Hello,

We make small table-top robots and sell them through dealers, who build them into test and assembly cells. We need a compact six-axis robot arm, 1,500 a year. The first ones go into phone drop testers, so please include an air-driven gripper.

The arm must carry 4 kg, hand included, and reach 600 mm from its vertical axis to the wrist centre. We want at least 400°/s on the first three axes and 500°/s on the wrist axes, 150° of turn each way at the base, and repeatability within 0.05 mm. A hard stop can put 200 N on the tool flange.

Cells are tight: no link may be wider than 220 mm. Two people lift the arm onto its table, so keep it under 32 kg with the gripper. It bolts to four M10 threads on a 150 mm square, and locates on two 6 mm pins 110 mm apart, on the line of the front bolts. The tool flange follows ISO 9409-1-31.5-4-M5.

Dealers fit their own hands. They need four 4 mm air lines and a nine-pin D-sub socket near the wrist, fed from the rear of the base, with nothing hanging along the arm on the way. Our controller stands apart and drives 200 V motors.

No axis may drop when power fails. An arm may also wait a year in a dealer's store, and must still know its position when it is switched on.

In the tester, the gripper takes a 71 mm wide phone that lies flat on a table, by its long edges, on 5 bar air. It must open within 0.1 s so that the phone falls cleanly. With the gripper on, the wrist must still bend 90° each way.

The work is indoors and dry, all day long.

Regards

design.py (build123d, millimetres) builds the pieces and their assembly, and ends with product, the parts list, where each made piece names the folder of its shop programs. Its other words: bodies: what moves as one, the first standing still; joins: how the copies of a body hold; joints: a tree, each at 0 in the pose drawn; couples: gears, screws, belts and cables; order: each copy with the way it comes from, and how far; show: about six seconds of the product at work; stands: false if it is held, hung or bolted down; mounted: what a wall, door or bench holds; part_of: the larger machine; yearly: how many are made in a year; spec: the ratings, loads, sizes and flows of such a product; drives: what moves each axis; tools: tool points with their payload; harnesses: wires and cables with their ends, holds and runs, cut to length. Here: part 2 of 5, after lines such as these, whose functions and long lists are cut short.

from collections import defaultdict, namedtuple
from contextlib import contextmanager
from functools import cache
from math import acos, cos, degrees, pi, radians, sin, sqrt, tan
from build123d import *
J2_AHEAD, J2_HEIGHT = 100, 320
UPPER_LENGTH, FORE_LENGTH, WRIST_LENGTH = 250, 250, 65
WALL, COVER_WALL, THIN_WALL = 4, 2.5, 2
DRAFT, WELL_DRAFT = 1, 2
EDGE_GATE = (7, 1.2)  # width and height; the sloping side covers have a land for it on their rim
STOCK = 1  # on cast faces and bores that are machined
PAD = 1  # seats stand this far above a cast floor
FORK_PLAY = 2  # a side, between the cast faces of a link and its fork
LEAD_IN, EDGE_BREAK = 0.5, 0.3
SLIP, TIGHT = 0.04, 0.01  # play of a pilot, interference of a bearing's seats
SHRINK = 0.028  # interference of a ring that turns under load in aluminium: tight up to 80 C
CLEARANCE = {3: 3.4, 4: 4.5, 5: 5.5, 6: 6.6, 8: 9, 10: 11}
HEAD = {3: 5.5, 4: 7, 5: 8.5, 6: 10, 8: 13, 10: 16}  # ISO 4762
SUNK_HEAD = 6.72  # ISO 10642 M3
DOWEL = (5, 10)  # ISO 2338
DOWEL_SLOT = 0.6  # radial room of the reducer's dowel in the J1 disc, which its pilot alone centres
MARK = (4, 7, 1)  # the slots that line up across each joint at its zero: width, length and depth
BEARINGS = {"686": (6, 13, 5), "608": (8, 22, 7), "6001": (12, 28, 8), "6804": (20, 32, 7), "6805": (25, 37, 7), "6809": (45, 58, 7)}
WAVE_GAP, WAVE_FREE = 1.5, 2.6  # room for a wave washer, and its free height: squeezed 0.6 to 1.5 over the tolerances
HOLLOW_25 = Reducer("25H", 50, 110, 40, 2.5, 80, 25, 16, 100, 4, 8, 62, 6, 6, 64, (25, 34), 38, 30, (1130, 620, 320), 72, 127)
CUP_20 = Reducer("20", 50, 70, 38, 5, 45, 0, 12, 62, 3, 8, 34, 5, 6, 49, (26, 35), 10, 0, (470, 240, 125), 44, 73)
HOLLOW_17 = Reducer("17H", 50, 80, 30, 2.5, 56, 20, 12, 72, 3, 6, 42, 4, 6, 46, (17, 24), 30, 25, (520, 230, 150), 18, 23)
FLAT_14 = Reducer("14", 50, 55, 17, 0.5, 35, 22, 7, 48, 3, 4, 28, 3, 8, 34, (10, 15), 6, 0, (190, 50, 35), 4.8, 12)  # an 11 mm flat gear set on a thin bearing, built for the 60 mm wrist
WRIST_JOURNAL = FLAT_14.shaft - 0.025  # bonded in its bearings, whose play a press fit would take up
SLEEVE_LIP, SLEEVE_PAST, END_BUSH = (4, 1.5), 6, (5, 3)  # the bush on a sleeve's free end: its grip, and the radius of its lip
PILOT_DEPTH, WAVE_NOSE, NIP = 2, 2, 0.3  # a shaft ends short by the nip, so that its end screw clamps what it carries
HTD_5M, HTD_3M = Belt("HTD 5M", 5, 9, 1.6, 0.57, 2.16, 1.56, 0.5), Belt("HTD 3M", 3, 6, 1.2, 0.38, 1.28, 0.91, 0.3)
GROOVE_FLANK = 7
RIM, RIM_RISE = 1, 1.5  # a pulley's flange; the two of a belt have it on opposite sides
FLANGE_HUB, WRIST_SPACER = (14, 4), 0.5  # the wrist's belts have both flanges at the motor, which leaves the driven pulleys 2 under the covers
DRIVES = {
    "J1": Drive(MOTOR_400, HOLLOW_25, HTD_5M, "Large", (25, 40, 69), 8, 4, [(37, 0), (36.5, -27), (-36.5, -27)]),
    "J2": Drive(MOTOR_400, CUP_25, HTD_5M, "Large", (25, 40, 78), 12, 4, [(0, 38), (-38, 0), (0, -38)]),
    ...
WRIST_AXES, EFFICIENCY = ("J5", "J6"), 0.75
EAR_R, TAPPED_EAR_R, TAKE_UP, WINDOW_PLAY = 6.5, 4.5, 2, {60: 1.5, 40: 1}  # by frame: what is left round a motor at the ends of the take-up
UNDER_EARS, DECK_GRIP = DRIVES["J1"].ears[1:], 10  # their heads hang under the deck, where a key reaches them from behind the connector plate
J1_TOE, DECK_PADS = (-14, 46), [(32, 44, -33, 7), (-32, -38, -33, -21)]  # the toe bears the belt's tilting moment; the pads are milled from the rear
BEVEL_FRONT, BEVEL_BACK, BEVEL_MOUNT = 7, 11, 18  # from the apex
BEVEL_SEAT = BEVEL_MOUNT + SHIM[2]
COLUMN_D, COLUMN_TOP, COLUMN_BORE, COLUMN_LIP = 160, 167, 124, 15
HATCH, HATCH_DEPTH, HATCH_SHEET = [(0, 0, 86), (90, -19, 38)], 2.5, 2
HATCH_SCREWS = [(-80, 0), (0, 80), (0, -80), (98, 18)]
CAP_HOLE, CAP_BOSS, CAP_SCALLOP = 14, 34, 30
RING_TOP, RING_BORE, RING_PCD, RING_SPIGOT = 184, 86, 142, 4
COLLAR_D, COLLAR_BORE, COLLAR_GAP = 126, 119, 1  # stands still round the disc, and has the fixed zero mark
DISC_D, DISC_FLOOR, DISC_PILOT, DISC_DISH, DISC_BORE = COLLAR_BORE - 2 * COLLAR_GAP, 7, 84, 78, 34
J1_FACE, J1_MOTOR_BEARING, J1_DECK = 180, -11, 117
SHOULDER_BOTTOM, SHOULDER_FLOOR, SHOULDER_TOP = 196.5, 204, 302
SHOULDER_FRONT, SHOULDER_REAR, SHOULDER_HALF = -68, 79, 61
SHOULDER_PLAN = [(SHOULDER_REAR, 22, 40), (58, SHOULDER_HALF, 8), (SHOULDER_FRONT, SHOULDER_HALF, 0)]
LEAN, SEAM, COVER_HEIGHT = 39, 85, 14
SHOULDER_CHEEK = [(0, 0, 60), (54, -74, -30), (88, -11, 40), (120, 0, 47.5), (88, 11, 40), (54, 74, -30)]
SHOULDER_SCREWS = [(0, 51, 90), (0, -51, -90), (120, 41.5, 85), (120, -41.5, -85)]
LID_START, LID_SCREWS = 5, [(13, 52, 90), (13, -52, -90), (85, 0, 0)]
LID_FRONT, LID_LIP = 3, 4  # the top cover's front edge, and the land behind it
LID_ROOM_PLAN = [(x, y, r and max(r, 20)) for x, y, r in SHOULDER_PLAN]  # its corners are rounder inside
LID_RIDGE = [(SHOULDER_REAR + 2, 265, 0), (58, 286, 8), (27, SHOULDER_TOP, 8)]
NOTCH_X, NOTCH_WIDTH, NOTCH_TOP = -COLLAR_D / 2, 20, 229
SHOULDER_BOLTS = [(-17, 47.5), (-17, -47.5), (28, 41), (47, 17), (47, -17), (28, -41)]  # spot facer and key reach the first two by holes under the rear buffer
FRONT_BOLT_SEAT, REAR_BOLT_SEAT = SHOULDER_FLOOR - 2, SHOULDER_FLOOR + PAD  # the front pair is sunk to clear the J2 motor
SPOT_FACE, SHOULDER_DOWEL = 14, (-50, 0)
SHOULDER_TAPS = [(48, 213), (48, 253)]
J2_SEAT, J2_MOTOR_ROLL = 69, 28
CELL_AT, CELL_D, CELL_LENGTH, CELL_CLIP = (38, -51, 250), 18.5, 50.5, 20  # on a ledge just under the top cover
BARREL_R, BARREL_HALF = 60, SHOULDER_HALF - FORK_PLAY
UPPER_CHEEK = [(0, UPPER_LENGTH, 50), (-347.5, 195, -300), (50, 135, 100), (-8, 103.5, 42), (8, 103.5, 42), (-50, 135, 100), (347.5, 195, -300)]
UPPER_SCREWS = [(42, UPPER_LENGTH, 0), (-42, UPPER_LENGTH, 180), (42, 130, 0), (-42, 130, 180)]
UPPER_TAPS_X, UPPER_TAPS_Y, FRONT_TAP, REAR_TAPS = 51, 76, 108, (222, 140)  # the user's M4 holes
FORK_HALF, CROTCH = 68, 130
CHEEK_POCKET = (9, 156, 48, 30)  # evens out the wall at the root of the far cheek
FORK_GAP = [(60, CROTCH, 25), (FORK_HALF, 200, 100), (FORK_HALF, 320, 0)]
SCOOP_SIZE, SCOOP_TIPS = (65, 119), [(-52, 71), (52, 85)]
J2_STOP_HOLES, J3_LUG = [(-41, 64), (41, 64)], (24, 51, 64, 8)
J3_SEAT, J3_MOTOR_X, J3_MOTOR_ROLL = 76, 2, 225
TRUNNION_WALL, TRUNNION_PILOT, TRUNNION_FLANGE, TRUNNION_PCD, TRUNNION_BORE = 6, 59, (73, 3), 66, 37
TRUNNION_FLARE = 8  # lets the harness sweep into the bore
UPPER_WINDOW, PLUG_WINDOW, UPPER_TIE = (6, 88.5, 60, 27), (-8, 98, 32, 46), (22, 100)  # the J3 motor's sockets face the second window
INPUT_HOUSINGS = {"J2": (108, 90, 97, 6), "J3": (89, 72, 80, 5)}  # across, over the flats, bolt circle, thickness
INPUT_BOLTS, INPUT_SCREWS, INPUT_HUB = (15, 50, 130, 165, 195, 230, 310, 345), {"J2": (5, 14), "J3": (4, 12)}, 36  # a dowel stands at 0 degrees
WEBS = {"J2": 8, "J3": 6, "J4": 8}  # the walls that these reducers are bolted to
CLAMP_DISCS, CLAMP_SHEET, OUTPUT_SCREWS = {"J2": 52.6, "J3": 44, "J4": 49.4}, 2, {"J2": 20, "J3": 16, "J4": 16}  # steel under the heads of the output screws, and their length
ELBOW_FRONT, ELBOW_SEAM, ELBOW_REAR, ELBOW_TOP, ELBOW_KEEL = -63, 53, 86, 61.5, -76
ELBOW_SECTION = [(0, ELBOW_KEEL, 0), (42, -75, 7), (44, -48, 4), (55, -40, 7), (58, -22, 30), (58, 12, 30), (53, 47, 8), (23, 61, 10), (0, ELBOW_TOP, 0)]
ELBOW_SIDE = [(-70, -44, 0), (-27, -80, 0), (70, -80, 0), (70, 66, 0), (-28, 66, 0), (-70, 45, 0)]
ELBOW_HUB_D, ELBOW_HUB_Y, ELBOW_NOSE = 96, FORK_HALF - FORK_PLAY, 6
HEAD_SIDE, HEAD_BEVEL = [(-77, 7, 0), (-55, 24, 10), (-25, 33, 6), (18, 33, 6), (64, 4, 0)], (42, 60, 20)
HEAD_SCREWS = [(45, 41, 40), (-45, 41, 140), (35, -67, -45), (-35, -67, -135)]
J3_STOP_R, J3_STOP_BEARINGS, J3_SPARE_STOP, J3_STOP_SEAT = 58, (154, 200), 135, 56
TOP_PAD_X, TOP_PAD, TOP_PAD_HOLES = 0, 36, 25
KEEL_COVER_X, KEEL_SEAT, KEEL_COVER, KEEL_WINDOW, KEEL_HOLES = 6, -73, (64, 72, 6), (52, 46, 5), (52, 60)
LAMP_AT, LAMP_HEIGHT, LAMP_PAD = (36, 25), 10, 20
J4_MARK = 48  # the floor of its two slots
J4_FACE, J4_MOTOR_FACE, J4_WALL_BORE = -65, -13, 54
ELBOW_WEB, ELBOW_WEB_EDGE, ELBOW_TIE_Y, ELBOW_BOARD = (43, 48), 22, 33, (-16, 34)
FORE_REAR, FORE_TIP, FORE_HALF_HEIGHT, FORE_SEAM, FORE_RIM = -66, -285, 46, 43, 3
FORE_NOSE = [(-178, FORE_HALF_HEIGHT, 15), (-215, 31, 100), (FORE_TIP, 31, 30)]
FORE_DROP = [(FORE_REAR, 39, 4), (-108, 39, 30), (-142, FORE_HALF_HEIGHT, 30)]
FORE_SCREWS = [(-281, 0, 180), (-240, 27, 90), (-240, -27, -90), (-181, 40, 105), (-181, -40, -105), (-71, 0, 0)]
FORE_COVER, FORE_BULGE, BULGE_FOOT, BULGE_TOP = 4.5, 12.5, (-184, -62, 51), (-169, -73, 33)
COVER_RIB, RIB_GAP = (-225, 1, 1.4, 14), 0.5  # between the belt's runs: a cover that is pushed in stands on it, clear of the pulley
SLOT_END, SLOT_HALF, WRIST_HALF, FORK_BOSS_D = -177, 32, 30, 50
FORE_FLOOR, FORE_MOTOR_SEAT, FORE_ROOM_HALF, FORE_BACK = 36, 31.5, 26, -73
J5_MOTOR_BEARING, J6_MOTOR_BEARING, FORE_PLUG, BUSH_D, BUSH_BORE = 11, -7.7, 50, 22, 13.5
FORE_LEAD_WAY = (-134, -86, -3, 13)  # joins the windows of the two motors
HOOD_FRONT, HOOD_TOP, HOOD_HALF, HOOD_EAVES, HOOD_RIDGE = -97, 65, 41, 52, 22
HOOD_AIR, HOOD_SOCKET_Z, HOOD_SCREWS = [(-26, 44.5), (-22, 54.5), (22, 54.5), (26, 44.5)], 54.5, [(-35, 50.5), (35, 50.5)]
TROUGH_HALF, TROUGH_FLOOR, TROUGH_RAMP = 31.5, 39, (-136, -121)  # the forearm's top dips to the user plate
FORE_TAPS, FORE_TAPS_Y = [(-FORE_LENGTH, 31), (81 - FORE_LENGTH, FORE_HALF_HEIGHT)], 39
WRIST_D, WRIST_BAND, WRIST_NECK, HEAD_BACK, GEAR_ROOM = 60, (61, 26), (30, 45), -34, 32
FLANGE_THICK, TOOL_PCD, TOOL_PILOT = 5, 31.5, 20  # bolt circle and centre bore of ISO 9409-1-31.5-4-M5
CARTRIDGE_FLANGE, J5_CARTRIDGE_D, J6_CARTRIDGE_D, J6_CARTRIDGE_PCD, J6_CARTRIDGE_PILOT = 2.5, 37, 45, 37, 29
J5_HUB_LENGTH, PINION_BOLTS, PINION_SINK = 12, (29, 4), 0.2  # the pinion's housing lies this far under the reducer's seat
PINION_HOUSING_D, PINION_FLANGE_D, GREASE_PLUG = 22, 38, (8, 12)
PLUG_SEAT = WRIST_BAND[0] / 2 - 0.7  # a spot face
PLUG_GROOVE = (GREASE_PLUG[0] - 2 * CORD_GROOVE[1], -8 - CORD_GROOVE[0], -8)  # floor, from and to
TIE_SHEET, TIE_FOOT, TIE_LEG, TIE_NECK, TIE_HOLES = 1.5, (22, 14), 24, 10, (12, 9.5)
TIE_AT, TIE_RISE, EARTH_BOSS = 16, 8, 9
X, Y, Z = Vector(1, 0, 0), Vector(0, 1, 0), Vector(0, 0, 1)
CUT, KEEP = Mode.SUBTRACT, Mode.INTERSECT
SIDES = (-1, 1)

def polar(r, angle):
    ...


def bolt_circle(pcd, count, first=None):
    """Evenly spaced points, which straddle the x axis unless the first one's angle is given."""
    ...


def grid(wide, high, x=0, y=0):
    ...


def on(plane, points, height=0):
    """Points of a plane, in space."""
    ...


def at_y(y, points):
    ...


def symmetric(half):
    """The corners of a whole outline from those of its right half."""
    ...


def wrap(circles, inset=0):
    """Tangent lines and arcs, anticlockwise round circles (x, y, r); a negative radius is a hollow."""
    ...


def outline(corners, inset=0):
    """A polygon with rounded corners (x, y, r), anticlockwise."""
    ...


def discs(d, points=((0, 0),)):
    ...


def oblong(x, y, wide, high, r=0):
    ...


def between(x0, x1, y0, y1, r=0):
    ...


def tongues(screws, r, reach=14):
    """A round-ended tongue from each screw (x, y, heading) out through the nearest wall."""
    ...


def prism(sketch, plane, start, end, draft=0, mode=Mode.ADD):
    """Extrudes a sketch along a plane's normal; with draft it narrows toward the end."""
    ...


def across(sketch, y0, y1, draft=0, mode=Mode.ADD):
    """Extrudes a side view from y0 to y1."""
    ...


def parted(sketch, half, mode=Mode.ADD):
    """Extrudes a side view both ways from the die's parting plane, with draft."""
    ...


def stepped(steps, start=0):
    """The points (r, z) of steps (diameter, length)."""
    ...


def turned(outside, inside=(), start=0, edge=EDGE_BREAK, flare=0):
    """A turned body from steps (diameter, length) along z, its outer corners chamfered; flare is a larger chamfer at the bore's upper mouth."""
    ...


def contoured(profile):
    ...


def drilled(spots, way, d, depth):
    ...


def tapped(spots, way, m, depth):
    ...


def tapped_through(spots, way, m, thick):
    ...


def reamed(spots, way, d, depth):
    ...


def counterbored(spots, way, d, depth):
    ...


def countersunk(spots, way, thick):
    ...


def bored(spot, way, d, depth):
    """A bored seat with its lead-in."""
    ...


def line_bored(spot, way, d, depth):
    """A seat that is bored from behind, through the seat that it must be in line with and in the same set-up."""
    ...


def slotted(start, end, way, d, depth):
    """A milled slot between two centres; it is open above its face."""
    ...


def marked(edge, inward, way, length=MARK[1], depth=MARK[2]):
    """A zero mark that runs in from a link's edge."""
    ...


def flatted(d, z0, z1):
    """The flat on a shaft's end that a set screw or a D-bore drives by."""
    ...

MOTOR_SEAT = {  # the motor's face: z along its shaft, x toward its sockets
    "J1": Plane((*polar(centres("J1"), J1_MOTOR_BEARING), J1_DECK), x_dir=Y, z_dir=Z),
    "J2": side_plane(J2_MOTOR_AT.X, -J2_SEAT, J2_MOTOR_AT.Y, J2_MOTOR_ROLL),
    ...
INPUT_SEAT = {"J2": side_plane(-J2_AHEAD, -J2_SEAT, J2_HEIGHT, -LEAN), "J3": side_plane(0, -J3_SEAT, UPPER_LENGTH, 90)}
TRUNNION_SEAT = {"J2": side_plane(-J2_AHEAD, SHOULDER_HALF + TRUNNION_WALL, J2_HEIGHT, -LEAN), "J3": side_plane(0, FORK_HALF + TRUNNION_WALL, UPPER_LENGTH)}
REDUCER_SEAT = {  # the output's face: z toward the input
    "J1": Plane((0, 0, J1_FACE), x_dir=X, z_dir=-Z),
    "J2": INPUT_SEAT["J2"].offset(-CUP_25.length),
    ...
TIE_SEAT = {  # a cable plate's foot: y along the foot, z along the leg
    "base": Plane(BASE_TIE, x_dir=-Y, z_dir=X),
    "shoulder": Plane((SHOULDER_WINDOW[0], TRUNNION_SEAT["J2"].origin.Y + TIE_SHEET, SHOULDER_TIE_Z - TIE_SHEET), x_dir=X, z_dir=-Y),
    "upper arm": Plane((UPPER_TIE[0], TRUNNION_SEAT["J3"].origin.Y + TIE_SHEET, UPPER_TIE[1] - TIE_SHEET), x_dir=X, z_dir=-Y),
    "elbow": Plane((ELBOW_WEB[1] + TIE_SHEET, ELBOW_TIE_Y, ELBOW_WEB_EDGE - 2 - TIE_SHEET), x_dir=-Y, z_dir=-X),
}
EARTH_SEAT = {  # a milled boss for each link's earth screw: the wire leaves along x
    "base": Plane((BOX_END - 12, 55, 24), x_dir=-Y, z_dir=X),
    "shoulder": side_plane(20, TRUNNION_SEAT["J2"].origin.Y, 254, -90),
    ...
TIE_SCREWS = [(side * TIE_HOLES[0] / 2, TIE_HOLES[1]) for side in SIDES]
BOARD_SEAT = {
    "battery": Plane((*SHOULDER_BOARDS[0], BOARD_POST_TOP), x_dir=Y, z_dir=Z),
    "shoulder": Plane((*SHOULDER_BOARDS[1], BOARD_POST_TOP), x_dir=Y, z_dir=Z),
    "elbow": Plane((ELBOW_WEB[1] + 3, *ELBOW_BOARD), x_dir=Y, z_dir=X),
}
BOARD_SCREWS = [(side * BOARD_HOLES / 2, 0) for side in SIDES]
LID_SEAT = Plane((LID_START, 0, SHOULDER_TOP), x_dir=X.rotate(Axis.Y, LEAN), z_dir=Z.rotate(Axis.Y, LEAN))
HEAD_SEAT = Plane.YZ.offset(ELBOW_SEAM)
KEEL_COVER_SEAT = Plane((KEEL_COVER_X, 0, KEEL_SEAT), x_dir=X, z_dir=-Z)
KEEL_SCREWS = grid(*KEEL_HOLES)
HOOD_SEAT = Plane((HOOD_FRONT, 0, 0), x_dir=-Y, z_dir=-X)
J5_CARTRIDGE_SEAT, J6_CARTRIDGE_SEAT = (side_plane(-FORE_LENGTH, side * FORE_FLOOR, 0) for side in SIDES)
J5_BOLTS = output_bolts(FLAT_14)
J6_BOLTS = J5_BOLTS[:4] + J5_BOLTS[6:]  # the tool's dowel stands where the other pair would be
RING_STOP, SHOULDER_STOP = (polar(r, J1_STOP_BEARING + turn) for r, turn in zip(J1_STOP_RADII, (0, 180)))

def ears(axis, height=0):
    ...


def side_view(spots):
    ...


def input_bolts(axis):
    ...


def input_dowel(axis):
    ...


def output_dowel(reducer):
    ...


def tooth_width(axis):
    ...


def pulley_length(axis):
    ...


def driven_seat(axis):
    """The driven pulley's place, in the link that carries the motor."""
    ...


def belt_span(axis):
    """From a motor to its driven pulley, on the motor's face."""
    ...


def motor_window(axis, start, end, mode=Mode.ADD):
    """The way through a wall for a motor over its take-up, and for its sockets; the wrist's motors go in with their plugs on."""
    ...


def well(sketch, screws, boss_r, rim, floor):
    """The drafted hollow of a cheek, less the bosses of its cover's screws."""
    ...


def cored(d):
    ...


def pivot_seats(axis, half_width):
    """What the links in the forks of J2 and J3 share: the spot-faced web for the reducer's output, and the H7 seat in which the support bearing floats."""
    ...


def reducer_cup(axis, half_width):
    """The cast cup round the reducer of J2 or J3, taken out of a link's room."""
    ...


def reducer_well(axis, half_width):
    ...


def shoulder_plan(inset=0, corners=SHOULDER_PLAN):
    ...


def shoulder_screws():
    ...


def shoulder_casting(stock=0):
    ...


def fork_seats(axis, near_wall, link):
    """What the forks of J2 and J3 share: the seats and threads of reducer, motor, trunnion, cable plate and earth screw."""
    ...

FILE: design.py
def make_shoulder():
    with BuildPart() as shoulder:
        add(shoulder_casting())
        bored((0, 0, SHOULDER_BOTTOM), -Z, DISC_PILOT, PILOT_DEPTH + LEAD_IN)
        drilled(on(Plane.XY, SHOULDER_BOLTS, SHOULDER_BOTTOM), -Z, CLEARANCE[6], REAR_BOLT_SEAT - SHOULDER_BOTTOM + 1)
        reamed([(*SHOULDER_DOWEL, SHOULDER_BOTTOM)], -Z, DOWEL[0], SHOULDER_FLOOR - SHOULDER_BOTTOM + 1)
        counterbored(on(Plane.XY, SHOULDER_BOLTS[:2], SHOULDER_TOP - 4), Z, SPOT_FACE, 16)
        counterbored(on(Plane.XY, SHOULDER_BOLTS[:2], SHOULDER_FLOOR), Z, SPOT_FACE, SHOULDER_FLOOR - FRONT_BOLT_SEAT)
        counterbored(on(Plane.XY, SHOULDER_BOLTS[2:], REAR_BOLT_SEAT + STOCK), Z, SPOT_FACE, STOCK)
        tapped([(*SHOULDER_STOP, SHOULDER_BOTTOM)], -Z, 8, 20.5)
        marked((NOTCH_X, 0, SHOULDER_BOTTOM), Z, -X)
        marked((-J2_AHEAD - SHOULDER_CHEEK[0][2], -SHOULDER_HALF, J2_HEIGHT), -Y, -X)
        fork_seats("J2", J2_SEAT - SHOULDER_HALF, "shoulder")
        for side in SIDES:
            tapped(at_y(side * SEAM, shoulder_screws()), Y * side, 4, 9)
            tapped(at_y(side * SHOULDER_HALF, SHOULDER_TAPS), Y * side, 4, 7)
        tapped(on(LID_SEAT, LID_SCREWS), LID_SEAT.z_dir, 4, 7)
        tapped(on(BOARD_SEAT["battery"], BOARD_SCREWS) + on(BOARD_SEAT["shoulder"], BOARD_SCREWS), Z, 3, 6)
        tapped([CELL_AT], Z, 3, 5.5)
    return shoulder.part


# ================================================================ upper arm
def fork_gap(grown=0):
    """The gap of the upper arm's fork, with the scoops that clear the folded forearm."""
    with BuildPart() as gap:
        prism(outline(symmetric(FORK_GAP), -grown), Plane.YZ, -70, 70)
        for x, z in SCOOP_TIPS:
            ridge = Vector(x / 13, 0, CROTCH + 0.5)
            slope = Vector(x, 0, z) - ridge
            drop = grown * slope.length / abs(slope.X)
            with BuildSketch(Plane(ridge - slope * 0.2 + Z * (SCOOP_SIZE[1] - drop), x_dir=Z, z_dir=X)):
                Ellipse(SCOOP_SIZE[1], SCOOP_SIZE[0] + grown)
            extrude(amount=1.45 * slope.length, dir=slope.normalized())
    return gap.part


def upper_room():
    """The inside of the upper arm, less the cup of the J2 reducer and the hub of its support bearing."""
    with BuildPart() as room:
        across(wrap([(0, 0, BARREL_R - 1), (0, 110, 48)], WALL), WALL - BARREL_HALF, BARREL_HALF - WALL)
        across(wrap(UPPER_CHEEK, WALL) & between(-60, 60, 0, CROTCH + 8), 6 - J3_SEAT, FORK_HALF)
        across(oblong(*UPPER_WINDOW, 6) + oblong(*PLUG_WINDOW, 6), 0, TRUNNION_SEAT["J3"].origin.Y + 2)
        add(fork_gap(WALL), mode=CUT)
        reducer_cup("J2", BARREL_HALF)
        across(discs(BEARINGS["6809"][1] + 12), BARREL_HALF - 11, BARREL_HALF, mode=CUT)
        across(tongues([(x, z, 90 - 90 * x / abs(x)) for x, z in J2_STOP_HOLES], 8), -BARREL_HALF, 20 - BARREL_HALF, mode=CUT)
    return room.part


def upper_casting(stock=0):
    far_seat = TRUNNION_SEAT["J3"].origin.Y
    j3 = Pos(0, UPPER_LENGTH) * Rot(Z=90)
    with BuildPart() as arm:
        parted(wrap([(0, 0, BARREL_R), (0, 110, 49)]), BARREL_HALF)
        fillet([e for e in arm.edges() if abs(abs(e.center().Y) - BARREL_HALF) < 0.01], 2.5)
        parted(wrap(UPPER_CHEEK, -SEAM * tan(radians(DRAFT))), SEAM + stock)
        add(fork_gap(), mode=CUT)
        across(between(-J3_LUG[0] / 2, J3_LUG[0] / 2, UPPER_LENGTH - J3_LUG[2], UPPER_LENGTH - J3_LUG[1], 2), -FORK_HALF - 1, J3_LUG[3] - FORK_HALF)
        for side, seat in ((-1, J3_SEAT), (1, far_seat)):
            bosses = [(8 - UPPER_TAPS_X, FRONT_TAP, 180)] + [(UPPER_TAPS_X - 8, z - 0.6, 0) for z in REAR_TAPS if side > 0]
            add(well(wrap(UPPER_CHEEK, WALL - 0.5), UPPER_SCREWS + bosses, 5, side * (SEAM + STOCK), side * (seat - PAD)), mode=CUT)
        across(j3 * input_housing_outline("J3", 1) + discs(10, side_view(ears("J3"))), PAD - J3_SEAT, -J3_SEAT - stock)
        across(j3 * discs(TRUNNION_FLANGE[0] - 1) + oblong(UPPER_TIE[0], UPPER_TIE[1] + 7, *TIE_FOOT, 2), far_seat - PAD, far_seat + stock)
        prism(discs(EARTH_BOSS), EARTH_SEAT["upper arm"], -PAD, stock)
        across(oblong(*CHEEK_POCKET, 8), far_seat - PAD, far_seat - PAD - WALL, 20, CUT)
        add(upper_room(), mode=CUT)
        motor_window("J3", -PAD, BARREL_HALF - WALL - J3_SEAT - 1, CUT)
        reducer_well("J2", BARREL_HALF)
        across(discs(BEARINGS["6809"][1] - 4), 0, BARREL_HALF, mode=CUT)
        across(j3 * cored(CUP_20.d), -FORK_HALF, -SEAM, mode=CUT)
        across(j3 * cored(TRUNNION_PILOT), FORK_HALF, SEAM, mode=CUT)
    return arm.part


def make_upper_arm():
    with BuildPart() as arm:
        add(upper_casting())
        pivot_seats("J2", BARREL_HALF)
        fork_seats("J3", J3_SEAT - FORK_HALF, "upper arm")
        counterbored(at_y(-BARREL_HALF, J2_STOP_HOLES), -Y, 12, 2)  # for the user's own stop bolts, which narrow the range
        tapped(at_y(2 - BARREL_HALF, J2_STOP_HOLES), -Y, 10, 11)
        marked((1 - BARREL_R, -BARREL_HALF, 0), Y, -X)
        marked((-UPPER_CHEEK[0][2], -FORK_HALF, UPPER_LENGTH), -Y, -X)
        for side in SIDES:
            tapped(at_y(side * SEAM, UPPER_SCREWS), Y * side, 4, 9)
        tapped([(-UPPER_TAPS_X, side * UPPER_TAPS_Y, FRONT_TAP) for side in SIDES], -X, 4, 7)
        tapped([(UPPER_TAPS_X, UPPER_TAPS_Y, z) for z in REAR_TAPS], X, 4, 7)
    return arm.part


# ================================================================ elbow
def keel_recess(inset=0):
    long, wide, r = KEEL_COVER
    return oblong(0, 0, long + 1 - 2 * inset, wide + 1 - 2 * inset, r + 0.5 - inset)


def elbow_room():
    """The inside of the elbow, less the cups of two reducers, the motor's posts and the web for board and cable plate."""
    section, wall = symmetric(ELBOW_SECTION), J4_FACE + HOLLOW_17.length
    with BuildPart() as room:
        prism(outline(section, WALL), Plane.YZ, ELBOW_FRONT + ELBOW_NOSE, ELBOW_SEAM + 5)
        across(outline(ELBOW_SIDE, WALL + 1), -SEAM, SEAM, mode=KEEP)
        prism(discs(HOLLOW_17.d + 10), Plane.YZ, ELBOW_FRONT, wall + WEBS["J4"], mode=CUT)
        reducer_cup("J3", ELBOW_HUB_Y)
        across(wrap([(0, 0, 8), (*polar(J3_STOP_R + 20, J3_SPARE_STOP), 8), (*polar(J3_STOP_R + 20, J3_STOP_BEARINGS[1]), 8)]), -ELBOW_HUB_Y, -38, mode=CUT)
        prism(tongues([(p.Y, p.Z, 0 if p.Y > 0 else 180) for p in ears("J4")], 6), Plane.YZ, ELBOW_FRONT, J4_MOTOR_FACE - DRIVES["J4"].plate, mode=CUT)
        prism(tongues(HEAD_SCREWS, 5), Plane.YZ, ELBOW_SEAM - 13, ELBOW_SEAM + 5, mode=CUT)
        prism(between(-60, 60, ELBOW_WEB_EDGE, ELBOW_TOP), Plane.YZ, *ELBOW_WEB, mode=CUT)
        prism(discs(7, BOARD_SCREWS), BOARD_SEAT["elbow"], -4, 0, mode=CUT)
        prism(discs(EARTH_BOSS), EARTH_SEAT["elbow"], ELBOW_WEB[1] - ELBOW_SEAM, 5, mode=CUT)
        prism(discs(10, grid(TOP_PAD_HOLES, TOP_PAD_HOLES, TOP_PAD_X)), Plane.XY, ELBOW_TOP - 10.5, ELBOW_TOP, mode=CUT)
        prism(keel_recess(-WALL), KEEL_COVER_SEAT, 0, -3, mode=CUT)
        prism(tongues([(x, y, 90 * y / abs(y)) for x, y in KEEL_SCREWS], 4.5), KEEL_COVER_SEAT, 0, -6, mode=CUT)
        prism(oblong(0, 0, *KEEL_WINDOW), KEEL_COVER_SEAT, 0, -WALL)
        prism(keel_recess(), KEEL_COVER_SEAT, 0, 5)
        prism(cored(HOLLOW_17.d), Plane.YZ, ELBOW_FRONT - 5, wall - STOCK)
        prism(discs(J4_WALL_BORE), Plane.YZ, wall - STOCK, wall + WEBS["J4"])
        across(discs(BEARINGS["6809"][1] - 4), 48, ELBOW_HUB_Y)
    return room.part


def elbow_casting(stock=0):
    with BuildPart() as elbow:
        prism(outline(symmetric(ELBOW_SECTION)), Plane.YZ, ELBOW_FRONT - stock, ELBOW_SEAM + stock)
        parted(outline(ELBOW_SIDE), ELBOW_HUB_Y, KEEP)
        parted(discs(ELBOW_HUB_D + 2), ELBOW_HUB_Y)
        prism(oblong(TOP_PAD_X, 0, TOP_PAD, TOP_PAD, 5), Plane.XY, ELBOW_TOP - 2, ELBOW_TOP + 0.5 + stock)
        across(between(LAMP_AT[0] - LAMP_PAD / 2, LAMP_AT[0] + LAMP_PAD / 2, ELBOW_TOP - 9, ELBOW_TOP - 1), 0, LAMP_AT[1] + LAMP_PAD / 2, DRAFT)
        across(discs(15, [polar(J3_STOP_R, J3_SPARE_STOP)]), -30, -J3_STOP_SEAT - 3, DRAFT)
        add(elbow_room(), mode=CUT)
        reducer_well("J3", ELBOW_HUB_Y)
    return elbow.part


def make_elbow():
    wall = J4_FACE + HOLLOW_17.length
    stops = [polar(J3_STOP_R, bearing) for bearing in J3_STOP_BEARINGS]
    with BuildPart() as elbow:
        add(elbow_casting())
        pivot_seats("J3", ELBOW_HUB_Y)
        counterbored(at_y(-J3_STOP_SEAT - 3, stops), -Y, 14, 3)
        tapped(at_y(-J3_STOP_SEAT, stops), -Y, 8, 12)
        tapped(at_y(-J3_STOP_SEAT - 3, [polar(J3_STOP_R, J3_SPARE_STOP)]), -Y, 8, 12)
        marked((-ELBOW_HUB_D / 2, -ELBOW_HUB_Y, 0), Y, -X)
        marked((ELBOW_FRONT, 0, J4_MARK + MARK[2]), X, Z, 5)
        bored((ELBOW_FRONT, 0, 0), -X, HOLLOW_17.d, wall - ELBOW_FRONT)
        tapped_through(on(REDUCER_SEAT["J4"], bolt_circle(HOLLOW_17.case_pcd, HOLLOW_17.case_n), HOLLOW_17.length), -X, 3, WEBS["J4"])
        tapped(ears("J4", DRIVES["J4"].plate), X, 4, 14)
        tapped([*on(HEAD_SEAT, HEAD_SCREWS), EARTH_SEAT["elbow"].origin], X, 4, 9)
        tapped_through(on(KEEL_COVER_SEAT, KEEL_SCREWS), -Z, 3, 6)
        tapped_through(on(TIE_SEAT["elbow"], TIE_SCREWS, TIE_SHEET), X, 3, 5)
        tapped_through(on(BOARD_SEAT["elbow"], BOARD_SCREWS), X, 3, 8)
        tapped(on(Plane.XY, grid(TOP_PAD_HOLES, TOP_PAD_HOLES, TOP_PAD_X), ELBOW_TOP + 0.5), Z, 4, 7)
        counterbored([(*LAMP_AT, ELBOW_TOP)], Z, 16, 2)
        tapped([(*LAMP_AT, ELBOW_TOP - 2)], Z, 8, 8)
    return elbow.part


# ================================================================ forearm
def fore_side(rear_top, inset=0, rear=FORE_REAR):
    underside = [(x, -z, r) for x, z, r in reversed(FORE_NOSE)] + [(rear, -FORE_HALF_HEIGHT, 4)]
    return outline(underside + rear_top + FORE_NOSE, inset)


def hood_front(foot, inset=0):
    return outline(symmetric([*foot, (HOOD_HALF, HOOD_EAVES, 4), (HOOD_RIDGE, HOOD_TOP, 8), (0, HOOD_TOP + 0.4, 0)]), inset)


def hood(inset=0, half=HOOD_HALF):
    """The hump on the forearm behind the user's socket and air fittings."""
    with BuildPart() as hump:
        prism(hood_front([(HOOD_HALF, 30, 0)], inset), Plane.YZ, HOOD_FRONT, FORE_REAR)
        across(outline([(-120, 20, 0), (FORE_REAR - 1, 20, 0), (FORE_REAR - 1, HOOD_TOP + 2, 22), (-120, HOOD_TOP + 2, 0)], inset), -half, half, mode=KEEP)
    return hump.part


def trough(grown=0):
    start, end = TROUGH_RAMP
    side = outline([(start, FORE_HALF_HEIGHT + 1, 0), (end, TROUGH_FLOOR, 8), (HOOD_FRONT, TROUGH_FLOOR, 0), (HOOD_FRONT, HOOD_TOP, 0), (start, HOOD_TOP, 0)], -grown)
    return side & between(FORE_TIP, HOOD_FRONT, 0, HOOD_TOP)


def fore_room():
    """The inside of the forearm, with the ways of its two motors."""
    height = FORE_HALF_HEIGHT - FORE_RIM - 0.5
    with BuildPart() as room:
        across(between(SLOT_END + WALL, FORE_BACK, -height, height, 3), -FORE_ROOM_HALF, FORE_ROOM_HALF)
        across(between(HOOD_FRONT - 3, FORE_BACK - 3, 6, 35.5, 2) + between(*FORE_LEAD_WAY, 2), -FORE_MOTOR_SEAT, FORE_MOTOR_SEAT)
        across(trough(FORE_RIM + 0.5), -FORE_ROOM_HALF, FORE_ROOM_HALF, mode=CUT)
        add(hood(FORE_RIM + 0.5, TROUGH_HALF - 0.5))
        for axis in WRIST_AXES:
            motor_window(axis, -PAD, PAD - 2 * FORE_MOTOR_SEAT)
        prism(cored(FORE_PLUG), Plane.YZ, SLOT_END - 1, SLOT_END + WALL)
        prism(discs(CLAMP_DISCS["J4"]), Plane.YZ, FORE_BACK, FORE_BACK - STOCK, mode=CUT)
        prism(discs(BUSH_D), Plane.YZ, FORE_BACK - STOCK, ELBOW_FRONT + 5)
    return room.part


def fore_casting(stock=0):
    wrist = Pos(-FORE_LENGTH, 0)
    with BuildPart() as arm:
        parted(fore_side([(0, FORE_HALF_HEIGHT, 4)], -FORE_SEAM * tan(radians(DRAFT)), 0), FORE_SEAM + stock)
        split(bisect_by=Plane.YZ.offset(FORE_REAR), keep=Keep.BOTTOM)
        bevel = outline([(-176, 53, 0), FORE_DROP[1], (0, FORE_DROP[1][1], 0), (0, 53, 0)])
        for side in SIDES:
            extrude(Pos(0, side * (FORE_SEAM + 2), -1.6) * (Plane.XZ * bevel), 16, dir=(0, -side * 0.78, 0.625), mode=CUT)
        add(hood())
        across(trough(), -TROUGH_HALF, TROUGH_HALF, mode=CUT)
        prism(between(FORE_TIP - 20, SLOT_END, -SLOT_HALF, SLOT_HALF, 5), Plane.XY, -60, 60, mode=CUT)
        for side in SIDES:
            across(wrist * discs(FORK_BOSS_D), side * (SLOT_HALF + 1), side * (WRIST_HALF - stock))
            add(well(fore_side(FORE_DROP, FORE_RIM), FORE_SCREWS, 3.5, side * (FORE_SEAM + STOCK), side * FORE_FLOOR), mode=CUT)
            bay = fore_side(FORE_DROP, FORE_RIM + 0.5) & between(SLOT_END + WALL, FORE_BACK, -60, 60)
            add(well(bay, FORE_SCREWS[-1:], 3.7, side * FORE_FLOOR, side * (FORE_MOTOR_SEAT - PAD)), mode=CUT)
        for axis in WRIST_AXES:
            prism(discs(9, DRIVES[axis].ears), MOTOR_SEAT[axis], -PAD, stock)
        prism(discs(EARTH_BOSS), EARTH_SEAT["forearm"], -PAD, stock)
        prism(discs(HOLLOW_17.out_d + 7), Plane.YZ, FORE_REAR, J4_FACE + PILOT_DEPTH + stock)
        add(fore_room(), mode=CUT)
    return arm.part

def make_forearm():
    floor = FORE_FLOOR - CARTRIDGE_FLANGE
    with BuildPart() as arm:
        add(fore_casting())
        bored((J4_FACE + PILOT_DEPTH, 0, 0), X, HOLLOW_17.out_d, PILOT_DEPTH)
        drilled(on(REDUCER_SEAT["J4"], bolt_circle(HOLLOW_17.out_pcd, HOLLOW_17.out_n)), X, CLEARANCE[4], J4_FACE - FORE_BACK + 1)
        reamed(on(REDUCER_SEAT["J4"], output_dowel(HOLLOW_17)), X, DOWEL[0], J4_FACE - FORE_BACK + 1)
        counterbored([(SLOT_END, 0, 0)], -X, FORE_PLUG, WALL + LEAD_IN)
        counterbored([(FORE_BACK - STOCK, 0, 0)], -X, FORE_PLUG, STOCK)  # the clamp disc's seat
        for seat, flange, pilot, cut in ((J5_CARTRIDGE_SEAT, J5_CARTRIDGE_D, FLAT_14.bore, line_bored), (J6_CARTRIDGE_SEAT, J6_CARTRIDGE_D, J6_CARTRIDGE_PILOT, bored)):
            counterbored([seat.origin], seat.z_dir, flange + 1, CARTRIDGE_FLANGE)
            cut(seat.offset(-CARTRIDGE_FLANGE).origin, seat.z_dir, pilot, floor - WRIST_HALF + 2)
        drilled(on(J5_CARTRIDGE_SEAT, J5_BOLTS, -CARTRIDGE_FLANGE), -Y, CLEARANCE[3], floor - WRIST_HALF + 1)
        tapped_through(on(J6_CARTRIDGE_SEAT, bolt_circle(J6_CARTRIDGE_PCD, 4), -CARTRIDGE_FLANGE), Y, 3, floor - WRIST_HALF + STOCK)
        for side, axis in zip(SIDES, WRIST_AXES):
            tapped_through(ears(axis), Y * side, 4, FORE_MOTOR_SEAT - FORE_ROOM_HALF)
            tapped(at_y(side * FORE_SEAM, FORE_SCREWS), Y * side, 3, 7)
        tapped_through([EARTH_SEAT["forearm"].origin], -Y, 4, FORE_MOTOR_SEAT - FORE_ROOM_HALF)
        for x, z in FORE_TAPS:
            tapped([(x, side * FORE_TAPS_Y, z + 0.2) for side in SIDES], Z, 4, 5)
        tapped(on(HOOD_SEAT, HOOD_SCREWS), -X, 3, 9)
        marked((FORE_REAR - 1, 0, J4_MARK + MARK[2]), -X, Z, 2)
        marked((-FORE_LENGTH, -SLOT_HALF, FORE_NOSE[-1][1]), -Y, Z, 3)
    return arm.part


# ================================================================ wrist
def wrist_casting(stock=0):
    face = WRIST_HALF - FLAT_14.nose
    j5_floor, j6_floor = FLAT_14.length - WRIST_HALF, REDUCER_SEAT["J6"].origin.X + FLAT_14.length
    with BuildPart() as wrist:
        across(discs(WRIST_D), -face, WRIST_HALF - 1)
        across(discs(WRIST_BAND[0]), -WRIST_BAND[1] / 2, WRIST_BAND[1] / 2)
        prism(oblong(0, 0, *WRIST_NECK, 3), Plane.YZ, 0, HEAD_BACK)
        prism(discs(WRIST_D), Plane.YZ, HEAD_BACK, REDUCER_SEAT["J6"].origin.X + FLAT_14.nose)
        fillet([e for e in wrist.edges().filter_by(GeomType.CIRCLE) if e.radius > 20 and abs(e.arc_center.X - HEAD_BACK) < 0.01], 2)
        across(cored(FLAT_14.d), -WRIST_HALF, j5_floor - STOCK, mode=CUT)
        across(discs(GEAR_ROOM), -WRIST_HALF, WRIST_HALF, mode=CUT)
        prism(cored(FLAT_14.d), Plane.YZ, -WRIST_LENGTH, j6_floor - STOCK, mode=CUT)
        prism(cored(PINION_HOUSING_D), Plane.YZ, -WRIST_LENGTH, 0, mode=CUT)
    return wrist.part


def make_wrist_housing():
    deep, recess = FLAT_14.length - FLAT_14.nose, CARTRIDGE_FLANGE + PINION_SINK
    j6_floor = REDUCER_SEAT["J6"].offset(FLAT_14.length)
    with BuildPart() as wrist:
        add(wrist_casting())
        for axis in WRIST_AXES:
            seat = REDUCER_SEAT[axis]
            bored(seat.offset(FLAT_14.nose).origin, -seat.z_dir, FLAT_14.d, deep)
            tapped(on(seat, bolt_circle(FLAT_14.case_pcd, FLAT_14.case_n), FLAT_14.length), -seat.z_dir, 3, 6)
        counterbored([j6_floor.origin], -X, PINION_FLANGE_D + 0.4, recess)
        bored(j6_floor.offset(recess).origin, -X, PINION_HOUSING_D, 31)
        tapped(on(j6_floor, bolt_circle(*PINION_BOLTS), recess), -X, 3, 6.5)
        bored((0, WRIST_HALF - 1, 0), Y, BEARINGS["6805"][1] - TIGHT, BEARINGS["6805"][2])
        counterbored([(PLUG_SEAT + 1, 0, 0)], X, GREASE_PLUG[0] + 3, 1)
        bored((PLUG_SEAT, 0, 0), X, GREASE_PLUG[0], 16)
        tapped([(HEAD_BACK + 4.5, side * 6, WRIST_NECK[1] / 2) for side in SIDES], Z, 4, 7)
        marked((0, FLAT_14.nose - WRIST_HALF, WRIST_D / 2), Y, Z, 25)
        marked((REDUCER_SEAT["J6"].origin.X + FLAT_14.nose, WRIST_D / 2, 0), X, Y)
    return wrist.part


# ================================================================ moulded covers: rim on z = 0
def creases(body):
    """The edges above the rim at which two faces meet at an angle."""
    normals = defaultdict(list)
    for face in body.faces():
        for edge in face.edges():
            normals[edge].append(face.normal_at(edge @ 0.5))
    return [edge for edge, ways in normals.items() if (edge @ 0.5).Z > 0.01 and ways[0].get_angle(ways[-1]) > 20]


def moulded_cover(skin, screws, m, wall, height, blend_bosses=True, gate_land=False):
    """A shell of even wall with a pocket for each screw, its inside corners rounded by half the wall; skin(inset) is its outer or inner body."""
    pocket_r = HEAD[m] / 2 + 0.7 + height * tan(radians(WELL_DRAFT))
    with BuildPart() as room:
        add(skin(wall))
        if not blend_bosses:
            fillet(creases(room), wall / 2)
        prism(tongues(screws, pocket_r + wall - 0.5, 30), Plane.XY, height, 0, WELL_DRAFT, CUT)
        add(room.solids().sort_by(SortBy.VOLUME)[-1], mode=Mode.REPLACE)
        if blend_bosses:
            fillet(creases(room), wall / 2)
    with BuildPart() as cover:
        add(skin(0))
        add(room.part, mode=CUT)
        prism(tongues(screws, pocket_r, 30), Plane.XY, height, m - 1, WELL_DRAFT, CUT)
        prism(discs(CLEARANCE[m], screws), Plane.XY, 0, m, mode=CUT)
        if gate_land:
            edge, (wide, high) = cover.part.bounding_box().min.Y, EDGE_GATE
            prism(between(-wide / 2, wide / 2, round(edge - 0.05, 2), round(edge + wall / 2, 1)), Plane.XY, 0, high)
    return cover.part


def make_shoulder_cover():
    def skin(inset):
        with BuildPart() as body:
            prism(wrap(SHOULDER_CHEEK, 0.4 + inset / cos(radians(30))), Plane.XY, 0, COVER_HEIGHT - inset, 30)
            fillet(body.edges().group_by(Axis.Z)[-1], 4.5 - inset)
        return body.part

    return moulded_cover(skin, SHOULDER_SCREWS, 4, COVER_WALL, COVER_HEIGHT, gate_land=True)


def make_upper_arm_cover():
    def skin(inset):
        with BuildPart() as body:
            prism(wrap(UPPER_CHEEK, inset / cos(radians(24))), Plane.XY, 0, COVER_HEIGHT - inset, 24)
            fillet(body.edges().group_by(Axis.Z)[-1], 4.5 - inset)
            split(bisect_by=Plane((0, UPPER_LENGTH + 32, COVER_HEIGHT), z_dir=Z.rotate(Axis.X, -25)).offset(-inset), keep=Keep.BOTTOM)
        return body.part

    return moulded_cover(skin, UPPER_SCREWS, 4, COVER_WALL, COVER_HEIGHT, gate_land=True)


def make_shoulder_top_cover():
    def skin(inset):
        front, corners = (LID_FRONT + LID_LIP, LID_ROOM_PLAN) if inset else (LID_FRONT, SHOULDER_PLAN)
        with BuildPart() as upright:
            prism(shoulder_plan(inset, corners), Plane.XY, SHOULDER_FLOOR, SHOULDER_TOP + 1)
            across(outline([(-20, SHOULDER_FLOOR, 0), (LID_RIDGE[0][0], SHOULDER_FLOOR, 0), *LID_RIDGE, (-20, SHOULDER_TOP, 0)], inset), -SEAM, SEAM, mode=KEEP)
        with BuildPart() as body:
            prism(between(front, 130, inset - SHOULDER_HALF + 0.3, SHOULDER_HALF - inset - 0.3), Plane.XY, 0, 40, WELL_DRAFT)
            add(LID_SEAT.to_local_coords(upright.part), mode=KEEP)
        return body.part

    return moulded_cover(skin, LID_SCREWS, 4, COVER_WALL, 25)


def make_head_cover():
    height = ELBOW_REAR - ELBOW_SEAM

    def skin(inset):
        with BuildPart() as body:
            prism(outline(symmetric(ELBOW_SECTION[1:-1]), inset), Plane.XY, 0, height + 1, WELL_DRAFT)
            prism(outline([(HEAD_SIDE[0][0], -10, 0), (HEAD_SIDE[-1][0], -10, 0), *reversed(HEAD_SIDE)], inset), Plane.YZ, -70, 70, mode=KEEP)
            across(outline(symmetric([(HEAD_BEVEL[1], -10, 0), (*HEAD_BEVEL[1:], 0), (HEAD_BEVEL[0] - 3, height + 2, 0)]), inset), -90, 90, mode=KEEP)
        return body.part

    return moulded_cover(skin, HEAD_SCREWS, 4, COVER_WALL, height)


def make_elbow_bottom_cover():
    """Lies flush in the keel, under the J4 belt."""
    with BuildPart() as cover:
        prism(oblong(0, 0, *KEEL_COVER), Plane.XY, 0, COVER_WALL, WELL_DRAFT)
        prism(discs(CLEARANCE[3], KEEL_SCREWS), Plane.XY, 0, COVER_WALL, mode=CUT)
        with Locations(*on(Plane.XY, KEEL_SCREWS, COVER_WALL)):
            Cone(0, SUNK_HEAD / 2, SUNK_HEAD / 2, align=(Align.CENTER, Align.CENTER, Align.MAX), mode=CUT)
    return cover.part


@cache
def make_near_forearm_cover():
    def skin(inset):
        with BuildPart() as body:
            for (x0, x1, half), z in ((BULGE_FOOT, FORE_COVER - 3), (BULGE_TOP, FORE_BULGE)):
                with BuildSketch(Plane.XY.offset(z - inset)):
                    add(between(x0 + inset / 2, x1 - inset / 2, inset / 3 - half, half - inset / 3))
            loft(ruled=True)
            prism(between(FORE_TIP - 5, 0, -60, 60), Plane.XY, -1, FORE_COVER - inset)
            prism(fore_side(FORE_DROP, inset), Plane.XY, 0, FORE_BULGE + 1, 5, KEEP)
        return body.part

    with BuildPart() as cover:
        add(moulded_cover(skin, FORE_SCREWS, 3, THIN_WALL, FORE_BULGE, blend_bosses=False))
        prism(oblong(*COVER_RIB), Plane.XY, FORE_COVER - THIN_WALL, FORE_FLOOR + RIB_GAP - FORE_SEAM, DRAFT)
    return cover.part


def make_far_forearm_cover():
    with BuildPart() as cover:
        add(make_near_forearm_cover())
        mirror(about=Plane.XZ, mode=Mode.REPLACE)
    return cover.part


# ================================================================ turned pieces
def make_j1_ring():
    thick, seat, collar = RING_TOP - COLUMN_TOP, J1_FACE - HOLLOW_25.nose - COLUMN_TOP, SHOULDER_BOTTOM - COLLAR_GAP - RING_TOP
    bolts = on(Plane.XY, bolt_circle(RING_PCD, 8), thick)
    with BuildPart() as ring:
        outside = [(COLUMN_BORE - 0.1, RING_SPIGOT), (COLUMN_D, thick), (COLLAR_D, collar)]
        turned(outside, [(HOLLOW_25.d, RING_SPIGOT + seat), (RING_BORE, thick - seat), (COLLAR_BORE, collar)], -RING_SPIGOT, LEAD_IN)
        marked((-COLLAR_D / 2, 0, thick + collar), X, Z, MARK[2] + 0.5, MARK[1])
        drilled(bolts, Z, CLEARANCE[6], thick + 1)
        counterbored(bolts, Z, HEAD[6] + 1, 6.5)
        tapped_through(on(Plane.XY, bolt_circle(HOLLOW_25.case_pcd, HOLLOW_25.case_n), thick), Z, HOLLOW_25.case_m, thick - seat)
        tapped([(*RING_STOP, thick)], Z, 8, 12)
        counterbored(on(Plane.XY, [tuple(ears("J1")[0])], thick), Z, CAP_SCALLOP, thick + 0.5)
    return ring.part


def make_j1_disc():
    rim, top = RING_TOP + 1 - J1_FACE, SHOULDER_BOTTOM - J1_FACE
    with BuildPart() as disc:
        outside = [(RING_BORE - 1, PILOT_DEPTH + rim), (DISC_D, top - rim), (DISC_PILOT - SLIP, PILOT_DEPTH)]
        turned(outside, [(HOLLOW_25.out_d, PILOT_DEPTH), (DISC_BORE, DISC_FLOOR), (DISC_DISH, top + PILOT_DEPTH - DISC_FLOOR)], -PILOT_DEPTH, LEAD_IN)
        drilled(on(Plane.XY, bolt_circle(HOLLOW_25.out_pcd, HOLLOW_25.out_n), DISC_FLOOR), Z, CLEARANCE[6], DISC_FLOOR + 1)
        tapped_through(on(Plane.XY, SHOULDER_BOLTS, top), Z, 6, top - rim)
        reamed([(*SHOULDER_DOWEL, top)], Z, DOWEL[0], DOWEL[1] / 2)
        slotted(*((x + side * DOWEL_SLOT / 2, y, DISC_FLOOR) for x, y in output_dowel(HOLLOW_25) for side in SIDES), Z, DOWEL[0], DISC_FLOOR + 0.5)
    return disc.part


def make_tool_flange():
    bolts = on(Plane.XY, J6_BOLTS)
    with BuildPart() as flange:
        turned([(FLAT_14.bore - SLIP, 3), (WRIST_D, FLANGE_THICK)], start=-FLANGE_THICK - 3, edge=LEAD_IN)
        bored((0, 0, 0), Z, TOOL_PILOT, 6)
        marked((0, WRIST_D / 2, 0), -Z, Y, FLANGE_THICK + MARK[0])
        drilled(bolts, Z, CLEARANCE[3], FLANGE_THICK + 0.5)
        counterbored(bolts, Z, HEAD[3] + 0.5, 3.2)
        tapped_through(bolt_circle(TOOL_PCD, 4), Z, 5, FLANGE_THICK)
        reamed([(-TOOL_PCD / 2, 0)], Z, DOWEL[0], FLANGE_THICK + 1)
    return flange.part


def input_housing_outline(axis, inset=0):
    d, flats = INPUT_HOUSINGS[axis][:2]
    return discs(d - 2 * inset) & oblong(0, 0, d + 2, flats - 2 * inset)


def hub_top(axis):
    return DRIVES[axis].gap - RIM


def make_input_housing(axis):
    """Holds the reducer of J2 or J3 in its cheek, and the input shaft's bearing next to the pulley."""
    d, _, _, thick = INPUT_HOUSINGS[axis]
    reducer, top = DRIVES[axis].reducer, hub_top(axis)
    _, seat, width = BEARINGS["6001"]
    with BuildPart() as housing:
        turned([(reducer.cup + 4 - SLIP, PILOT_DEPTH), (d, thick), (INPUT_HUB, top - thick)], [(seat - 4, PILOT_DEPTH + top - width), (seat + SLIP / 2, width)], -PILOT_DEPTH)
        prism(oblong(0, 0, d + 2, INPUT_HOUSINGS[axis][1]), Plane.XY, -PILOT_DEPTH, top, mode=KEEP)
        drilled(on(Plane.XY, input_bolts(axis), thick), Z, CLEARANCE[INPUT_SCREWS[axis][0]], thick + 0.5)
        reamed(on(Plane.XY, input_dowel(axis), thick), Z, DOWEL[0], thick + 1)
        tapped_through(on(Plane.XY, bolt_circle(reducer.case_pcd, reducer.case_n), thick), Z, reducer.case_m, thick)
    return housing.part


def make_trunnion():
    """The hollow pivot in the far cheek of J2 and J3."""
    bore, _, width = BEARINGS["6809"]
    steps = [(bore + TIGHT, width), (bore + 3, FORK_PLAY), (TRUNNION_PILOT - SLIP, TRUNNION_WALL), TRUNNION_FLANGE]
    length, thick = sum(step[1] for step in steps), TRUNNION_FLANGE[1]
    with BuildPart() as trunnion:
        turned(steps, [(TRUNNION_BORE, length)], thick - length, 0.8, TRUNNION_FLARE)
        drilled(on(Plane.XY, bolt_circle(TRUNNION_PCD, 4), thick), Z, CLEARANCE[3], thick + 0.5)
    return trunnion.part


def small_bearing_seats(length):
    _, seat, width = BEARINGS["686"]
    return [(seat - TIGHT, width), (seat - 2, length - 2 * width), (seat - TIGHT, width)]


def make_j5_input_housing():
    """Pins the near cheek to the J5 reducer's output."""
    with BuildPart() as housing:
        turned([(FLAT_14.bore - SLIP, J5_HUB_LENGTH - CARTRIDGE_FLANGE), (J5_CARTRIDGE_D, CARTRIDGE_FLANGE)], small_bearing_seats(J5_HUB_LENGTH), -J5_HUB_LENGTH)
        countersunk(J5_BOLTS, Z, CARTRIDGE_FLANGE + 0.5)
    return housing.part


def make_j6_input_housing():
    """The wrist's pivot in the far cheek, a slide fit in the support bearing; the bevel shaft runs inside it."""
    bore, _, width = BEARINGS["6805"]
    length, face = FORE_FLOOR - BEVEL_SEAT, WRIST_HALF - 1
    with BuildPart() as housing:
        steps = [(20, face - width - BEVEL_SEAT), (bore - SLIP / 2, width + WAVE_GAP), (J6_CARTRIDGE_PILOT - SLIP, FORE_FLOOR - CARTRIDGE_FLANGE - face - WAVE_GAP), (J6_CARTRIDGE_D, CARTRIDGE_FLANGE)]
        turned(steps, small_bearing_seats(length), -length)
        countersunk(bolt_circle(J6_CARTRIDGE_PCD, 4), Z, CARTRIDGE_FLANGE + 0.5)
    return housing.part


PINION_END = WRIST_LENGTH - FLANGE_THICK - FLAT_14.length - PINION_SINK


def make_pinion_housing():
    """Carries the J6 pinion in the wrist's neck."""
    length = PINION_END - BEVEL_SEAT
    with BuildPart() as housing:
        turned([(PINION_HOUSING_D - SLIP, length - CARTRIDGE_FLANGE), (PINION_FLANGE_D, CARTRIDGE_FLANGE)], small_bearing_seats(length), BEVEL_SEAT)
        countersunk(on(Plane.XY, bolt_circle(*PINION_BOLTS), PINION_END), Z, CARTRIDGE_FLANGE + 0.5)
    return housing.part


def end_screw(reducer):
    """Size and length of the screw that holds a wave generator on its shaft against its thrust."""
    return (3, 5) if reducer is FLAT_14 else (4, 8)


def pilot_level(reducer):
    """From a cup reducer's output face to the pilot bearing in its flexspline's boss."""
    return reducer.wave[0] - WAVE_NOSE - BEARINGS["608"][2]


def make_input_shaft(axis):
    """From pulley to wave generator, and at J2 and J3 on to the pilot bearing; z = 0 is the outer bearing's face."""
    reducer, seat = DRIVES[axis].reducer, pulley_length(axis)
    d, (low, high) = reducer.shaft, reducer.wave
    if axis == "J5":
        steps = [(d - SLIP / 2, high - low - NIP), (d + 2, FORE_FLOOR - WRIST_HALF + low - J5_HUB_LENGTH), (WRIST_JOURNAL, J5_HUB_LENGTH + seat)]
        collar = WRIST_HALF - FORE_FLOOR - low
    else:
        (bore, _, width), (pilot, _, pilot_width), collar = BEARINGS["6001"], BEARINGS["608"], high - reducer.length - hub_top(axis)
        steps = [(pilot - SLIP / 2, pilot_width), (d - SLIP / 2, high - low + WAVE_NOSE - NIP), (bore + 3, -collar - width), (bore + TIGHT, width), (bore - SLIP / 2, seat)]
    tip = seat - sum(length for _, length in steps)
    with BuildPart() as shaft:
        turned(steps, start=tip)
        flatted(d, tip, collar)
        flatted(pulley_bore(axis), RIM, seat)
        m, length = end_screw(reducer)
        tapped([(0, 0, tip)], -Z, m, length + 1)
    return shaft.part


def make_bevel_shaft():
    """From the J6 pulley to the first mitre gear; the gears' apex is the origin."""
    start, end = BEVEL_FRONT + 1, FORE_FLOOR + pulley_length("J6")
    with BuildPart() as shaft:
        turned([(WRIST_JOURNAL, end - start)], start=start)
        flatted(FLAT_14.shaft, start, BEVEL_MOUNT - 1)
        flatted(FLAT_14.shaft, FORE_FLOOR + RIM, end)
    return shaft.part


def make_pinion_shaft():
    """From the second mitre gear to the J6 wave generator, which is clamped against its collar."""
    d, start, (near, far) = FLAT_14.shaft, BEVEL_FRONT + 1, (WRIST_LENGTH - FLANGE_THICK - z for z in reversed(FLAT_14.wave))
    with BuildPart() as shaft:
        turned([(WRIST_JOURNAL, PINION_END - start), (d + 2, near - PINION_END), (d - SLIP / 2, far - NIP - near)], start=start)
        flatted(d, start, BEVEL_MOUNT - 1)
        flatted(d, near, far - NIP)
        m, length = end_screw(FLAT_14)
        tapped([(0, 0, far - NIP)], Z, m, length + 1)
    return shaft.part


def pulley_bearing(axis):
    return {"J1": "6805", "J4": "6804"}[axis]


def pulley_level(axis):
    """From a hollow reducer's output face to its pulley's flange."""
    return REDUCER_SEAT[axis].to_local_coords(driven_seat(axis).origin).Z


def sleeve_length(axis):
    return pulley_level(axis) + tooth_width(axis) + 1 + BEARINGS[pulley_bearing(axis)][2] + SLEEVE_PAST


def make_sleeve(axis):
    """Turns with the output and keeps the harness off the hollow input shaft."""
    reducer, length = DRIVES[axis].reducer, sleeve_length(axis)
    with BuildPart() as sleeve:
        turned([(reducer.bore + SLEEVE_LIP[0] - 0.2, SLEEVE_LIP[1]), (reducer.bore - SLIP, length - SLEEVE_LIP[1])], [(reducer.bore - 2, length)])
    return sleeve.part


def make_grease_plug():
    (d, length), (floor, low, high) = GREASE_PLUG, PLUG_GROOVE
    stem = d - 2 * SLIP
    with BuildPart() as plug:
        steps = stepped([(stem, length + low - LEAD_IN), (floor, high - low), (stem, -high), (d + 2, 1)], LEAD_IN - length)
        contoured([(stem / 2 - LEAD_IN, -length), *steps[:-1], (d / 2 + 1, 1 - EDGE_BREAK), (d / 2 + 1 - EDGE_BREAK, 1), (0, 1), (0, -length)])
        tapped([(0, 0, 1)], Z, 4, 5)  # to pull it by
    return plug.part


# ================================================================ pulleys: the teeth start at z = 0, on the flange
def pulley_r(axis, which):
    drive = DRIVES[axis]
    return round(drive.teeth[which] * drive.belt.pitch / (2 * pi) - drive.belt.cord, 2)


def pulley_bore(axis):
    return BEARINGS["6001"][0] if axis in INPUT_SEAT else DRIVES[axis].reducer.shaft


def set_screw(axis):
    return (5, 8) if DRIVES[axis].belt is HTD_5M else (3, 5)


def set_screw_angles(teeth):
    """One set screw on the shaft's flat and one across it, each in the bottom of a groove."""
    return 0, 360 * (teeth // 4) / teeth


def toothed(axis, which):
    """A pulley's section: round-bottomed grooves with flared flanks and rounded tips."""
    belt, r = DRIVES[axis].belt, pulley_r(axis, which)
    groove = wrap([(0, 0, belt.root), (2, 0, belt.root + 2 * sin(radians(GROOVE_FLANK)))])
    with BuildSketch() as wheel:
        Circle(r)
        with PolarLocations(r - belt.depth + belt.root, DRIVES[axis].teeth[which]):
            add(groove, mode=CUT)
        fillet([corner for corner in wheel.vertices() if Vector(corner).length > r - 0.01], belt.tip)
    return wheel.sketch


def pulley(axis, which, bore, hub=(), hub_bore=(), rim=RIM):
    r, width = pulley_r(axis, which), tooth_width(axis)
    outside = [(2 * (r + RIM_RISE), rim)] * bool(rim) + [(2 * r, width), *hub]
    turned(outside, [(bore, sum(h[1] for h in outside) - sum(h[1] for h in hub_bore)), *hub_bore], -rim)
    prism(discs(2 * (r + 1)) - toothed(axis, which), Plane.XY, 0, width, mode=CUT)
    for angle in set_screw_angles(DRIVES[axis].teeth[which]):
        tapped_through([(*polar(r, angle), width / 2)], polar(1, angle), set_screw(axis)[0], r - bore / 2 + set_screw(axis)[0] / 10)


def make_motor_pulley(axis):
    with BuildPart() as wheel:
        pulley(axis, 0, DRIVES[axis].motor.shaft, [(FLANGE_HUB[0] - SLIP, FLANGE_HUB[1])] * (axis in WRIST_AXES))
    return wheel.part


def make_pulley_flange():
    """The outer flange of a wrist motor's pulley, bonded on once the grooves are cut."""
    d, length = FLANGE_HUB
    with BuildPart() as flange:
        turned([(2 * (pulley_r("J5", 0) + RIM_RISE), RIM), (d + 4, length - RIM)], [FLANGE_HUB])
    return flange.part


def make_driven_pulley(axis):
    reducer = DRIVES[axis].reducer
    with BuildPart() as wheel:
        if reducer.hollow:
            _, seat, width = BEARINGS[pulley_bearing(axis)]
            pulley(axis, 1, reducer.shaft, [(seat + 6, width + 1)], [(seat - 3, 1), (seat - SHRINK, width)])
        elif axis in WRIST_AXES:
            pulley(axis, 1, pulley_bore(axis), [(pulley_bore(axis) + 2, WRIST_SPACER)], rim=0)
        else:
            pulley(axis, 1, pulley_bore(axis), [(pulley_bore(axis) + 2, RIM)])
    return wheel.part


# ================================================================ sheet metal
def motor_bolts(motor):
    return bolt_circle(motor.pcd, motor.bolts, 45)


def slotted_ears(axis):
    return [ear for ear in DRIVES[axis].ears if ear not in UNDER_EARS]


def make_motor_plate(axis):
    """The belt is tensioned by sliding it along its slots, and at J1 in the deck's wide holes."""
    drive = DRIVES[axis]
    threaded = [ear for ear in drive.ears if ear in UNDER_EARS]
    with BuildPart() as plate:
        with BuildSketch():
            RectangleRounded(drive.motor.frame, drive.motor.frame, drive.motor.m + 1)
            for x, y in drive.ears + [J1_TOE] * (axis == "J1"):
                add(wrap([(x, y, TAPPED_EAR_R if (x, y) in threaded else EAR_R), (x / 3, y / 3, EAR_R + 2)]))
            Circle(drive.motor.pilot / 2 + 0.15, mode=CUT)
            with Locations(*slotted_ears(axis)):
                SlotCenterToCenter(TAKE_UP, CLEARANCE[4], rotation=belt_span(axis).get_signed_angle(X), mode=CUT)
        extrude(amount=drive.plate)
        tapped_through(on(Plane.XY, motor_bolts(drive.motor) + threaded, drive.plate), Z, drive.motor.m, drive.plate)
    return plate.part


def make_clamp_disc(axis):
    """Spreads the output screws' load over the cast web."""
    reducer = DRIVES[axis].reducer
    with BuildPart() as disc:
        with BuildSketch():
            Circle(CLAMP_DISCS[axis] / 2)
            add(discs(CLEARANCE[reducer.out_m], bolt_circle(reducer.out_pcd, reducer.out_n)), mode=CUT)
            if reducer.hollow:
                Circle(BUSH_D / 2 + 2.5, mode=CUT)
        extrude(amount=CLAMP_SHEET)
    return disc.part


def make_bottom_cover():
    with BuildPart() as cover:
        prism(wrap(HATCH), Plane.XY, 0, HATCH_SHEET)
        countersunk(HATCH_SCREWS, -Z, HATCH_SHEET + 0.5)
    return cover.part


def d_sub_width(pins):
    """Between a D-sub's two screws (IEC 60807-3)."""
    return {9: 25, 15: 33.3}[pins]
